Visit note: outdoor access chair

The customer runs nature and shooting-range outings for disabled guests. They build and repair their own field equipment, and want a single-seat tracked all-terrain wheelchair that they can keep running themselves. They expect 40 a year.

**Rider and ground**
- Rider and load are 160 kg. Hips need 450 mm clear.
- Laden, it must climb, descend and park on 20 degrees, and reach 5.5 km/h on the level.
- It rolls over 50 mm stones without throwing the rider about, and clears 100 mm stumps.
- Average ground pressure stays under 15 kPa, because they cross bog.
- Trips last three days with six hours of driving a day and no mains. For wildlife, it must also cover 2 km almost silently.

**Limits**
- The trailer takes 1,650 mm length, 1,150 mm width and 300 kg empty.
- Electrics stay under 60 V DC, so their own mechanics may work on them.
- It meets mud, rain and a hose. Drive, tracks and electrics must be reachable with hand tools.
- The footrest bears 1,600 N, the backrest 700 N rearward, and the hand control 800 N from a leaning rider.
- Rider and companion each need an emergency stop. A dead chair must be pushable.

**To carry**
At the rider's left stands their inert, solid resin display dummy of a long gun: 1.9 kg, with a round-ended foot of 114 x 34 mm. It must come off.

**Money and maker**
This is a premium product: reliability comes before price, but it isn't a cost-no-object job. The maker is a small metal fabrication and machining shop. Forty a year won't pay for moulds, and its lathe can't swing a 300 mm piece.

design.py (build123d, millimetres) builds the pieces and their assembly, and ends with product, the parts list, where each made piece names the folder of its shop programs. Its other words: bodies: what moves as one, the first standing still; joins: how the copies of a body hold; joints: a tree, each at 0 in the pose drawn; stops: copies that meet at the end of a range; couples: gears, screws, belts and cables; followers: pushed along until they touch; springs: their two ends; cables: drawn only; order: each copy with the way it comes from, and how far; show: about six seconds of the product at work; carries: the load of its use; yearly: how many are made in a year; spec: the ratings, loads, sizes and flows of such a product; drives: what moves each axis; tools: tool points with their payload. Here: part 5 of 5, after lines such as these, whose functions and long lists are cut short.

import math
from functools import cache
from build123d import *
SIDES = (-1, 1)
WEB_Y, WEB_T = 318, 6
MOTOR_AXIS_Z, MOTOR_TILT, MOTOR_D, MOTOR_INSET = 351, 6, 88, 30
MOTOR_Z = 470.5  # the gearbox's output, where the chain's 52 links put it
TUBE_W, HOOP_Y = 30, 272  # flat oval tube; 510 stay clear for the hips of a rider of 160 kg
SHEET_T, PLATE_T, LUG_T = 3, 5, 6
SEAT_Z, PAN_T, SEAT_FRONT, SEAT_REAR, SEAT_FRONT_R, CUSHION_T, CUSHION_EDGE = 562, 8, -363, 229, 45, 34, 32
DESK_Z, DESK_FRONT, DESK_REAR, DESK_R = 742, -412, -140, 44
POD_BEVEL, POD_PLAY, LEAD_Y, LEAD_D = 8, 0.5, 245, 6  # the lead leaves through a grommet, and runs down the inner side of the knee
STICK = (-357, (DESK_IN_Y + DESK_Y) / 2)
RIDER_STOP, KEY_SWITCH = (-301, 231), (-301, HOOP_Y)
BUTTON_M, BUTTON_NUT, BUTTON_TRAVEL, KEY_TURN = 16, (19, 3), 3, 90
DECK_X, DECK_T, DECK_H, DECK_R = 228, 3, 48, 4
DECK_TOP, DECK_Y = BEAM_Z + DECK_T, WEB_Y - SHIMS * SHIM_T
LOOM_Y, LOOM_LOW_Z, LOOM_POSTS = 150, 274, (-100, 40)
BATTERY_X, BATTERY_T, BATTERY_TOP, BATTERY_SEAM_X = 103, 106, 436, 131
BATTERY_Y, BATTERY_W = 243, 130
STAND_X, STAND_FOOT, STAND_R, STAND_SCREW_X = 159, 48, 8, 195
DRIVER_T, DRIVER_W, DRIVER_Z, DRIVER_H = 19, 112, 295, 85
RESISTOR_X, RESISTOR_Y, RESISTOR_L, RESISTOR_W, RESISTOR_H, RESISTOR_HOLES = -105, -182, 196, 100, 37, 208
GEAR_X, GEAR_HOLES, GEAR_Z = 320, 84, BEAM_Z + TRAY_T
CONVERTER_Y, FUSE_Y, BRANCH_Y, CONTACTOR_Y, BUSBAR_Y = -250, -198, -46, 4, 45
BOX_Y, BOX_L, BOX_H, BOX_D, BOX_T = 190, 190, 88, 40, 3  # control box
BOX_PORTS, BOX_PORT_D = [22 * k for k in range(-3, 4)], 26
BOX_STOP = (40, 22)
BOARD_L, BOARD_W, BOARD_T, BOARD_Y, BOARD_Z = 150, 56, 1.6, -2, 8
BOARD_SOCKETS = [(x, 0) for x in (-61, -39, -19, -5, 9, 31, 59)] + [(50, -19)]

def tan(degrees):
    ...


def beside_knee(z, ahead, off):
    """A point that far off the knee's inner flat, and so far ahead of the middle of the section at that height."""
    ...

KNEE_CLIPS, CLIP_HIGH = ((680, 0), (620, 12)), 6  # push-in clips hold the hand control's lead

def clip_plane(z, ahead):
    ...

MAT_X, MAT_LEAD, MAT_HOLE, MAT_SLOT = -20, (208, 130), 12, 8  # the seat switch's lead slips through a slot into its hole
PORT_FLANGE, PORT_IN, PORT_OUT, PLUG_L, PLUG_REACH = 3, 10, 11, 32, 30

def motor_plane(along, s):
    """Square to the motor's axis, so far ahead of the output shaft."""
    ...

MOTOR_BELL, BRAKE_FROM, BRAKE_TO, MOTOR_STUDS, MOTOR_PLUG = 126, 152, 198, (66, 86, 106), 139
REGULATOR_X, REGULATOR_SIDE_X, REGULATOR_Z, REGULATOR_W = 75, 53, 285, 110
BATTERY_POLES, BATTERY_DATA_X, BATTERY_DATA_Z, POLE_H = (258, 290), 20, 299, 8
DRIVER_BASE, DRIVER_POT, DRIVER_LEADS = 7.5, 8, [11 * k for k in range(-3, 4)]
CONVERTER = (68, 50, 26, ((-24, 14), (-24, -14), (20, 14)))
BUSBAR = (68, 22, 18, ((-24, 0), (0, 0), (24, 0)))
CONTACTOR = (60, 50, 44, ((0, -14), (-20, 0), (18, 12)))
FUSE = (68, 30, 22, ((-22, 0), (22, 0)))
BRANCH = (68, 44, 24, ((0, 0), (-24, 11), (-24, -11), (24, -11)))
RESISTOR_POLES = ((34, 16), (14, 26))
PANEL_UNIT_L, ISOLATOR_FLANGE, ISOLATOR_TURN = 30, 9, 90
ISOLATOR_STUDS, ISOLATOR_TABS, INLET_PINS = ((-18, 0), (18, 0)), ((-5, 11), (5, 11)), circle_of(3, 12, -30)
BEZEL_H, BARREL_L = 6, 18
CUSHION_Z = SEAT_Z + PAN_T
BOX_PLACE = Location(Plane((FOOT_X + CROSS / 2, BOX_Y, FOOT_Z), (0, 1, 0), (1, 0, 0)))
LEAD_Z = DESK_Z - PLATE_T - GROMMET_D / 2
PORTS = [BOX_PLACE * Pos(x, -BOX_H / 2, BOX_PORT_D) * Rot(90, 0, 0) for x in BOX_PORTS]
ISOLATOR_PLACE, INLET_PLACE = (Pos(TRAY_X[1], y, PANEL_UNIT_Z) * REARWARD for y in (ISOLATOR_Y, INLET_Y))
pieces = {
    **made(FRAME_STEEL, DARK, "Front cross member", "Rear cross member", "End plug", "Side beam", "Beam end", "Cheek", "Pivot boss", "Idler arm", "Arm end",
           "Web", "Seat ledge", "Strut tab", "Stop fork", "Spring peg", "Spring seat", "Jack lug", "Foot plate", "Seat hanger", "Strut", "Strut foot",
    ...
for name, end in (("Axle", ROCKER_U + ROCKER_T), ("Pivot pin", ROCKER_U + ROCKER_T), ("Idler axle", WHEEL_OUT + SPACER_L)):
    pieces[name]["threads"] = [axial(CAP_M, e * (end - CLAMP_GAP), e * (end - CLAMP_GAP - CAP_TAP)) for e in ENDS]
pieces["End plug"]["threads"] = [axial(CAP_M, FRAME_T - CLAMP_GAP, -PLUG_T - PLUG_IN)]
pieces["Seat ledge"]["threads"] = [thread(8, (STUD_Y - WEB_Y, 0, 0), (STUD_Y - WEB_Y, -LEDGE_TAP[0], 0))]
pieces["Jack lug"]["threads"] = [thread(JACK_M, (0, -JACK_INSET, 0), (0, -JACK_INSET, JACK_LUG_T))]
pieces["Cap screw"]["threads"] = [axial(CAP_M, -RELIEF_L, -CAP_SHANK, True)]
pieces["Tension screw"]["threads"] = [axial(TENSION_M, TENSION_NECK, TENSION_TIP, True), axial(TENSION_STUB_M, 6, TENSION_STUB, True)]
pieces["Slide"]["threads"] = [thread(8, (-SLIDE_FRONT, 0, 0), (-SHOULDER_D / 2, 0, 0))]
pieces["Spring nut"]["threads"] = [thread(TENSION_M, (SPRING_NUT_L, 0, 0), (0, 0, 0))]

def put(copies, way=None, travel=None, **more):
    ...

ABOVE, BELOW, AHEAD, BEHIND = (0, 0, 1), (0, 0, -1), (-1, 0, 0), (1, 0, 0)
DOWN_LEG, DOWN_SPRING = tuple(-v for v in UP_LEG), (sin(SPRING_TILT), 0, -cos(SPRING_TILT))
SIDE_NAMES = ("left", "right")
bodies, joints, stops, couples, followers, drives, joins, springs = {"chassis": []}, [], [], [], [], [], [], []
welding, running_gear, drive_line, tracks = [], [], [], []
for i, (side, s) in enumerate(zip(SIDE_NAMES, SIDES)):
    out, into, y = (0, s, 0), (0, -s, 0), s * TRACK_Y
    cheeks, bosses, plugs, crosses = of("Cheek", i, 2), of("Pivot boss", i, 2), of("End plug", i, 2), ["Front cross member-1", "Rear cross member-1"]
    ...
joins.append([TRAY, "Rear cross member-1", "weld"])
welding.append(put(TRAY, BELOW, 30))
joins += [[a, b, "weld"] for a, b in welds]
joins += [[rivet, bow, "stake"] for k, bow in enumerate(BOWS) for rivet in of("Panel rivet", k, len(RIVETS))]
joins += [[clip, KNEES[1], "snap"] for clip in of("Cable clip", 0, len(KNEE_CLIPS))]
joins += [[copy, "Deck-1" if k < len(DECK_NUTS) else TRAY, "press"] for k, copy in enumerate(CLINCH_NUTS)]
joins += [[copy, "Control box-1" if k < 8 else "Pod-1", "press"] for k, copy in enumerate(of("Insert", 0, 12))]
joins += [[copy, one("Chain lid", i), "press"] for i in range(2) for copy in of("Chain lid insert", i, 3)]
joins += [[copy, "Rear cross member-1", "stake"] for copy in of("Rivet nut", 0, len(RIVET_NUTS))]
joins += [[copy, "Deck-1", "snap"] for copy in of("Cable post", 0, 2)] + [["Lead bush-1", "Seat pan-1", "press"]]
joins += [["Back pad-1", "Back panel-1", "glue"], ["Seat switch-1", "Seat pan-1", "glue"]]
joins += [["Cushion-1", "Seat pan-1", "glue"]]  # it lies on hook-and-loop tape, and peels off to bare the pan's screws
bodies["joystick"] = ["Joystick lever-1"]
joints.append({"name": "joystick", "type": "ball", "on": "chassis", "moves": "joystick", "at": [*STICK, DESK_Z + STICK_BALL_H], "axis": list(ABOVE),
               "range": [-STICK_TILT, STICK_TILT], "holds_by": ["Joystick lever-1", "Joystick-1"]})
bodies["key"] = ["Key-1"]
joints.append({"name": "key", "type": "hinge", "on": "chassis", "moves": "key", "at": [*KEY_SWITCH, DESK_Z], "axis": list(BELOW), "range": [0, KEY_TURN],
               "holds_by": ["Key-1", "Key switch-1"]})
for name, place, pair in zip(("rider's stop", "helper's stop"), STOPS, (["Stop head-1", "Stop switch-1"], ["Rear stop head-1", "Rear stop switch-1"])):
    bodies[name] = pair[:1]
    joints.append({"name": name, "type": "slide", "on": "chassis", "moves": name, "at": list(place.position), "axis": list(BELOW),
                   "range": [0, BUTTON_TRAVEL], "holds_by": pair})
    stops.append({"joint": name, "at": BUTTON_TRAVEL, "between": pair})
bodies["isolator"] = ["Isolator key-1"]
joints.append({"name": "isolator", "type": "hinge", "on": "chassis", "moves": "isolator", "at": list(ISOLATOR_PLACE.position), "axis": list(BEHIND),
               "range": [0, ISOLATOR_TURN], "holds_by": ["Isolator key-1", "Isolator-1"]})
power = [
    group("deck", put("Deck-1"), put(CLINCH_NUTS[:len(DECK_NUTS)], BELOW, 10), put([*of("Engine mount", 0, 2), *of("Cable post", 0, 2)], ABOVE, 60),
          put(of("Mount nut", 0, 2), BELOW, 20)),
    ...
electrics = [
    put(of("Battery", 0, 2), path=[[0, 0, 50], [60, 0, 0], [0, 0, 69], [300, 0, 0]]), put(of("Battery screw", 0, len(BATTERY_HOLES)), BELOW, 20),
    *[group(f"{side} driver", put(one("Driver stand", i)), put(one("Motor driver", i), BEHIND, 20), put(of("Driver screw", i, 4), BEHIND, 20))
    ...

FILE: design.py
# ---- Cables

def cable(d, finish, *corners):
    """A cable on the chassis, bent at each corner to three and a half diameters where there is room."""
    points = [Vector(c) for c in corners]
    runs = [b - a for a, b in zip(points, points[1:])]
    wanted = [0, *[3.5 * d * tan(a.get_angle(b) / 2) for a, b in zip(runs, runs[1:])], 0]
    room = [1, *[min(1, 0.98 * run.length / max(a + b, 1)) for run, a, b in zip(runs, wanted, wanted[1:])], 1]
    back = [w * min(room[k:k + 2]) for k, w in enumerate(wanted)]
    through = [(p, run.normalized()) for k, run in enumerate(runs)
               for p in (points[k] + run.normalized() * back[k], points[k + 1] - run.normalized() * back[k + 1])]
    return {"d": d, "finish": finish, "through": [["chassis", [round(v, 2) for v in p], [round(v, 3) for v in way]] for p, way in through]}


def poles(unit, y):
    return [(GEAR_X + u, y + v, GEAR_Z + unit[2] + POLE_H) for u, v in unit[3]]


def rear_poles(place, spots):
    return [tuple((place * Pos(*at, -PANEL_UNIT_L - POLE_H)).position) for at in spots]


def battery_pole(s, z, out=0, aside=0):
    return (BATTERY_X - s * aside, s * (BATTERY_Y - BATTERY_W / 2 - out), z)


def driver_lead(s, k):
    """Where the k-th lead from below leaves a driver."""
    return (DRIVER_X, s * (BATTERY_Y - DRIVER_W / 2 - DRIVER_POT), DRIVER_Z + DRIVER_LEADS[k])


def to_motor(s, k, along, lane, rise):
    """From a driver forward along a lane beside the engine, and out to a terminal of the motor."""
    start, at = driver_lead(s, k), motor_plane(along, s).origin
    return [start, (DRIVER_X, s * lane, start[2]), (at.X, s * lane, start[2] + rise), (at.X, s * (WEB_Y - MOTOR_INSET - MOTOR_D / 2 - 10), MOTOR_Z + at.Y)]


def plug_end(k, up=0):
    """Two leads of one plug leave it one above the other."""
    return (PORTS[k] * Pos(0, -PLUG_REACH, PLUG_L - up)).position


def over_flange(k, up=0):
    """Over the deck's rear flange and down to a plug under the control box."""
    end = plug_end(k, up)
    return [(DECK_X + 2 + up, end.Y, LOOM_Z + up), (DECK_X + 20 + up, end.Y, end.Z), end]


def behind_flange(k, up, x, y):
    """From the tray at that y, along the gap behind the deck, to a plug."""
    end = plug_end(k, up)
    return [(x, y, GAP_Z + up), (x, end.Y, GAP_Z + up), end]


def in_box(*corners):
    return [tuple((BOX_PLACE * Pos(at)).position) for at in corners]


def board_socket(k):
    x, y = BOARD_SOCKETS[k]
    return [(x, BOARD_Y + y, z) for z in (BOX_D - 5, SOCKET_TOP)]


def down_the_knee():
    (high, low) = [[clip_plane(*at).from_local_coords((x, 0, CLIP_HIGH)) for x in (12, -12)] for at in KNEE_CLIPS]
    points = [*high, *low, beside_knee(560, 30, 4), beside_knee(500, 15, 4), beside_knee(440, 0, 6)]
    return [(p.X, HOOP_Y + p.Y, p.Z) for p in points]


RED, DULL, GREY = "red rubber", "black rubber", "#3a3c3a rubber"
LOOM_Z, GAP_Z, GAP_X, REAR_LANE_X, PHASE_Y, ENCODER_Y = 296, 248, (237, 243), 360, 154, 142
FORK_UP, SOCKET_TOP = 2.2, BOARD_Z + BOARD_T + 10
DRIVER_X, (MINUS_Z, PLUS_Z), POD_Z = STAND_X + PLATE_T + DRIVER_T / 2, BATTERY_POLES, DESK_Z - 16
CONVERTER_PLUS, CONVERTER_MINUS, CONVERTER_OUT = poles(CONVERTER, CONVERTER_Y)
MINUS, (FUSE_IN, FUSE_OUT), (CONTACT_IN, CONTACT_OUT, COIL) = poles(BUSBAR, BUSBAR_Y), poles(FUSE, FUSE_Y), poles(CONTACTOR, CONTACTOR_Y)
BRANCH_IN, TO_GENERATOR, TO_CONVERTER, TO_CHARGER = poles(BRANCH, BRANCH_Y)
ISOLATOR_IN, ISOLATOR_OUT, AUXILIARY_IN, AUXILIARY_OUT = rear_poles(ISOLATOR_PLACE, ISOLATOR_STUDS + ISOLATOR_TABS)
CHARGER_PLUS, CHARGER_MINUS, INHIBIT = rear_poles(INLET_PLACE, INLET_PINS)
RESISTOR_POWER, RESISTOR_SIGNAL = [(RESISTOR_X + RESISTOR_L / 2 + POLE_H, RESISTOR_Y + y, DECK_TOP + z) for y, z in RESISTOR_POLES]

# Rails
#   51 V, 120 A at most: both batteries in series (150 A peak), through the 125 A fuse and the isolator. The contactor passes it to the drivers,
#     each held to 60 A of supply current; that still gives 120 A in the motor, and so the peak torque, up to half speed, with the engine off too.
#   Branches, each with its fuse: the generator (100 A), which also starts the engine; the charging socket (15 A); the converter (5 A).
#   Charge: the regulator reads each battery's current, cells and thermistor over its data lead, and holds the charge to 15 A and the pack to 80 per cent.
#     What the motors give back beyond that, its chopper burns in the brake resistor: 0.5 kW in a laden descent, of the 2 kW that it bears for good.
#     The board slows a descent while the bus stands over 56 V (1.96 kW), and stops the chair on its brakes if the resistor's thermal switch opens.
#   24 V, 5 A: the converter, through the isolator's auxiliary contact, the board's 2.5 A fuse and the key switch, which starts the resistor's fans.
#     Behind both stop buttons it feeds contactor, precharge relay, brakes and engine run.
#     The auxiliary contact opens before the isolator's main one: the engine stops, the contactor drops and the brakes close, whatever feeds the bus.
#   5 V, 0.1 A each: two regulators on the board, one for its controller and the seat switch, one for the joystick.
# Each side
#   motor: its driver, by three single 10 mm2 leads; brake, its lever's switch and encoder: a 10-core cable to the driver, which passes on the first two
#   driver: two 16 mm2 leads, and an 8-core cable to J1 (left) or J6 (right) with speed, direction, brake, tacho, current and the lever's switch
# Inputs
#   joystick, key switch with its charge lamp, and rider's stop: the 12-core hand control cable to J7; helper's stop: J8, in series with the rider's
#   seat switch: J5; engine running, and the bus voltage from a fused tap of the regulator, which the board divides by 13: J2
#   the resistor's thermal switch: the engine plug's second lead, to J2; the contactor's mirror contact: J3
#   the charging socket's inhibit pin, which a charger's plug ties to minus: the contactor plug's second lead, to J3
#   slope: the tilt sensor on the board, which is zeroed on a level floor
#   The two outputs of each joystick axis must add up to 5 V; an open or shorted core breaks that sum, and the board stops the chair.
# Outputs
#   precharge relay, then contactor coil: J3, and only if the mirror contact showed it open and no charger is in; engine run and start: J2
#   the resistor's fans: J2; the engine's fan is on its flywheel
#   The board ramps a stop at 160 N m, and holds reverse to the rated 220 N m, which the idler's springs bear without giving way.
#   Downhill it lowers the top speed, so that the brakes can't throw the chair over its nose: 6.5 km/h up to 5 degrees, 4 at 10, 2.5 at 15,
#     and 1.5 from 17 on, or if the tilt sensor doesn't answer.
# Every lead is made on the bench with its plugs or ring lugs, and is laid in from the side
# Leads that run together are tied to each other and to the frame every 250 mm; the ties and terminal boots are left out
cables = [
    # Batteries, main fuse, isolator and contactor
    cable(8, RED, battery_pole(-1, MINUS_Z), (BATTERY_X, 40, MINUS_Z), battery_pole(1, PLUS_Z, 44), battery_pole(1, PLUS_Z)),
    cable(8, DULL, battery_pole(1, MINUS_Z), battery_pole(1, MINUS_Z, 60), (150, 48, 250), (185, 48, 250), (220, 48, 261), MINUS[0]),
    cable(8, RED, battery_pole(-1, PLUS_Z), battery_pole(-1, PLUS_Z, 56), (220, -122, PLUS_Z), FUSE_IN),
    cable(8, RED, FUSE_OUT, ISOLATOR_IN),
    cable(8, RED, ISOLATOR_OUT, (324, -104, 266), BRANCH_IN),
    cable(8, RED, BRANCH_IN, (GEAR_X, -26, CONTACT_IN[2]), CONTACT_IN),
    # Drivers
    cable(8, RED, driver_lead(-1, 1), (DRIVER_X, -10, 262), (270, -2, CONTACT_OUT[2]), CONTACT_OUT),
    cable(8, RED, driver_lead(1, 1), (DRIVER_X, 10, 286), CONTACT_OUT),
    cable(8, DULL, driver_lead(-1, 0), (DRIVER_X, -120, 246), (DRIVER_X, 35, 246), (220, 35, 261), (275, 35, 262), MINUS[0]),
    cable(8, DULL, driver_lead(1, 0), (DRIVER_X, 49, 270), (300, 49, 275), MINUS[1]),
    cable(6, GREY, driver_lead(-1, 2), (DRIVER_X, -115, 279), (DRIVER_X, -50, 301), (DRIVER_X, plug_end(0).Y, 301), *over_flange(0)),
    cable(6, GREY, driver_lead(1, 2), (DRIVER_X, 157, 286), (GAP_X[0], 157, LOOM_Z), (GAP_X[0], plug_end(5).Y, GAP_Z + 4), plug_end(5)),
    # Generator and brake resistor
    cable(8, RED, (REGULATOR_X, -30, REGULATOR_Z), TO_GENERATOR),
    cable(8, DULL, (REGULATOR_X, 30, REGULATOR_Z), (180, 30, 271), (GEAR_X, 42, 286), MINUS[2]),
    cable(4, GREY, (REGULATOR_X, 0, REGULATOR_Z), (130, 0, LOOM_Z), (130, 126, LOOM_Z), *over_flange(1, FORK_UP)),
    cable(8, DULL, RESISTOR_POWER, (REGULATOR_SIDE_X, RESISTOR_POWER[1], 260), (REGULATOR_SIDE_X, -REGULATOR_W / 2, 272)),
    cable(4, GREY, RESISTOR_SIGNAL, (130, -160, 276), (130, 30, 264), (130, 126, 288), *over_flange(1, -FORK_UP)),
    # Converter, and its 24 V through the isolator's auxiliary contact
    cable(4, RED, TO_CONVERTER, (308, -85, 282), (308, -212, 282), CONVERTER_PLUS),
    cable(4, DULL, CONVERTER_MINUS, (REAR_LANE_X, CONVERTER_MINUS[1], 286), (REAR_LANE_X, 20, 286), MINUS[2]),
    cable(4, RED, CONVERTER_OUT, (330, -215, 280), (330, -170, 280), AUXILIARY_IN),
    cable(4, RED, AUXILIARY_OUT, *behind_flange(3, FORK_UP, GAP_X[0], AUXILIARY_OUT[1])),
    cable(4, DULL, CONVERTER_MINUS, (280, CONVERTER_MINUS[1], 268), *behind_flange(3, -FORK_UP, GAP_X[0], CONVERTER_MINUS[1])),
    # Contactor's coil and charging socket
    cable(4, GREY, COIL, (285, 22, 287), *behind_flange(2, FORK_UP, GAP_X[1], 22)),
    cable(4, GREY, INHIBIT, *behind_flange(2, -FORK_UP, GAP_X[1], INHIBIT[1])),
    cable(4, RED, CHARGER_PLUS, (340, -73, 266), TO_CHARGER),
    cable(4, DULL, CHARGER_MINUS, (340, -76, 278), (REAR_LANE_X, -45, 278), (REAR_LANE_X, 25, 270), MINUS[2]),
    # Seat switch and hand control
    cable(4, GREY, (*MAT_LEAD, CUSHION_Z), (*MAT_LEAD, SEAT_Z - 15), (200, plug_end(4).Y, SEAT_Z - 15), (200, plug_end(4).Y, LOOM_Z), *over_flange(4)),
    cable(LEAD_D, GREY, (STICK[0] + 13, STICK[1] - 7, LEAD_Z), (-326, LEAD_Y, LEAD_Z), (-224, LEAD_Y, LEAD_Z), *down_the_knee(), (-305, 200, 372),
          (-292, 190, LOOM_Z), (-205, LOOM_Y, LOOM_Z), (-130, LOOM_Y, LOOM_LOW_Z), (112, LOOM_Y, LOOM_LOW_Z), (150, LOOM_Y, GAP_Z), (193, LOOM_Y, GAP_Z),
          (193, plug_end(6).Y, LOOM_Z), *over_flange(6)),
    *[cable(3, GREY, (x - BUTTON_M / 2, y, POD_Z), (STICK[0] + 14, STICK[1] + (y - STICK[1]) / 5, POD_Z)) for x, y in (RIDER_STOP, KEY_SWITCH)],
    # In the control box
    *[cable(3, GREY, *in_box((x, PORT_IN - BOX_H / 2, BOX_PORT_D), *board_socket(k))) for k, x in enumerate(BOX_PORTS)],
    cable(3, GREY, *in_box((BOX_STOP[0], BOX_H / 2 - BARREL_L, BOX_STOP[1]), (47, 8, BOX_D - 5), *board_socket(7)))]
for s in SIDES:
    cables += [
        *[cable(7, DULL, *to_motor(s, 6 - k, along, PHASE_Y, 30)) for k, along in enumerate(MOTOR_STUDS)],
        cable(6, DULL, *to_motor(s, 3, MOTOR_PLUG, ENCODER_Y, 85)),
        cable(4, GREY, *[battery_pole(s, BATTERY_DATA_Z, out, BATTERY_DATA_X) for out in (0, 44)],
              *[(REGULATOR_SIDE_X, s * y, BATTERY_DATA_Z + 3) for y in (95, REGULATOR_W / 2)])]

product = {
    "name": "Tracked all-terrain wheelchair",
    "yearly": 40,
    "pieces": pieces,
    "bodies": bodies,
    "joins": joins,
    "joints": joints,
    "stops": stops,
    "couples": couples,
    "springs": springs,
    "followers": followers,
    "drives": drives,
    "cables": cables,
    "tools": [{"on": "Seat pan-1", "at": [-60, 0, CUSHION_Z + CUSHION_T], "payload_kg": 160}],
    "carries": [{"on": ["Seat pan-1"], "newtons": 1600}],
    "order": [put(["Front cross member-1", "Rear cross member-1"]), *welding, *drive_line, *running_gear, *tracks, *power, *seat, *electrics],
    "show": [
        {"move": {"joystick.tilt": 18, "left drive": 90, "right drive": 90}, "seconds": 1},
        *[{"move": {"left drive": turned, "right drive": turned,
                    **{f"{side} {end} bogie": rock for side in SIDE_NAMES for end in ("front", "rear")}}, "seconds": 0.7, "steady": True}
          for turned, rock in ((240, 2.5), (390, -2.5), (540, 0))],
        {"move": {"joystick.tilt": 0, "joystick.lean": 18, "left drive": 900, "right drive": 180}, "seconds": 2},
        {"move": {"joystick.lean": 0}, "seconds": 1}],
    "spec": {"size": [1470, 1020, 1085], "grams": 240000, "volts": 51, "watts": 4400,
             "loads": [{"on": "Foot plate-1", "newtons": 1600, "way": list(DOWN_LEG)}, {"on": "Back bow-1", "newtons": 700, "way": list(BEHIND)},
                       {"on": "Joystick plate-1", "newtons": 800, "way": list(BELOW), "at": [DESK_FRONT + 15, STICK[1], DESK_Z]},
                       *[{"joint": f"{side} drive", "newton_metres": 470} for side in SIDE_NAMES]]},
}
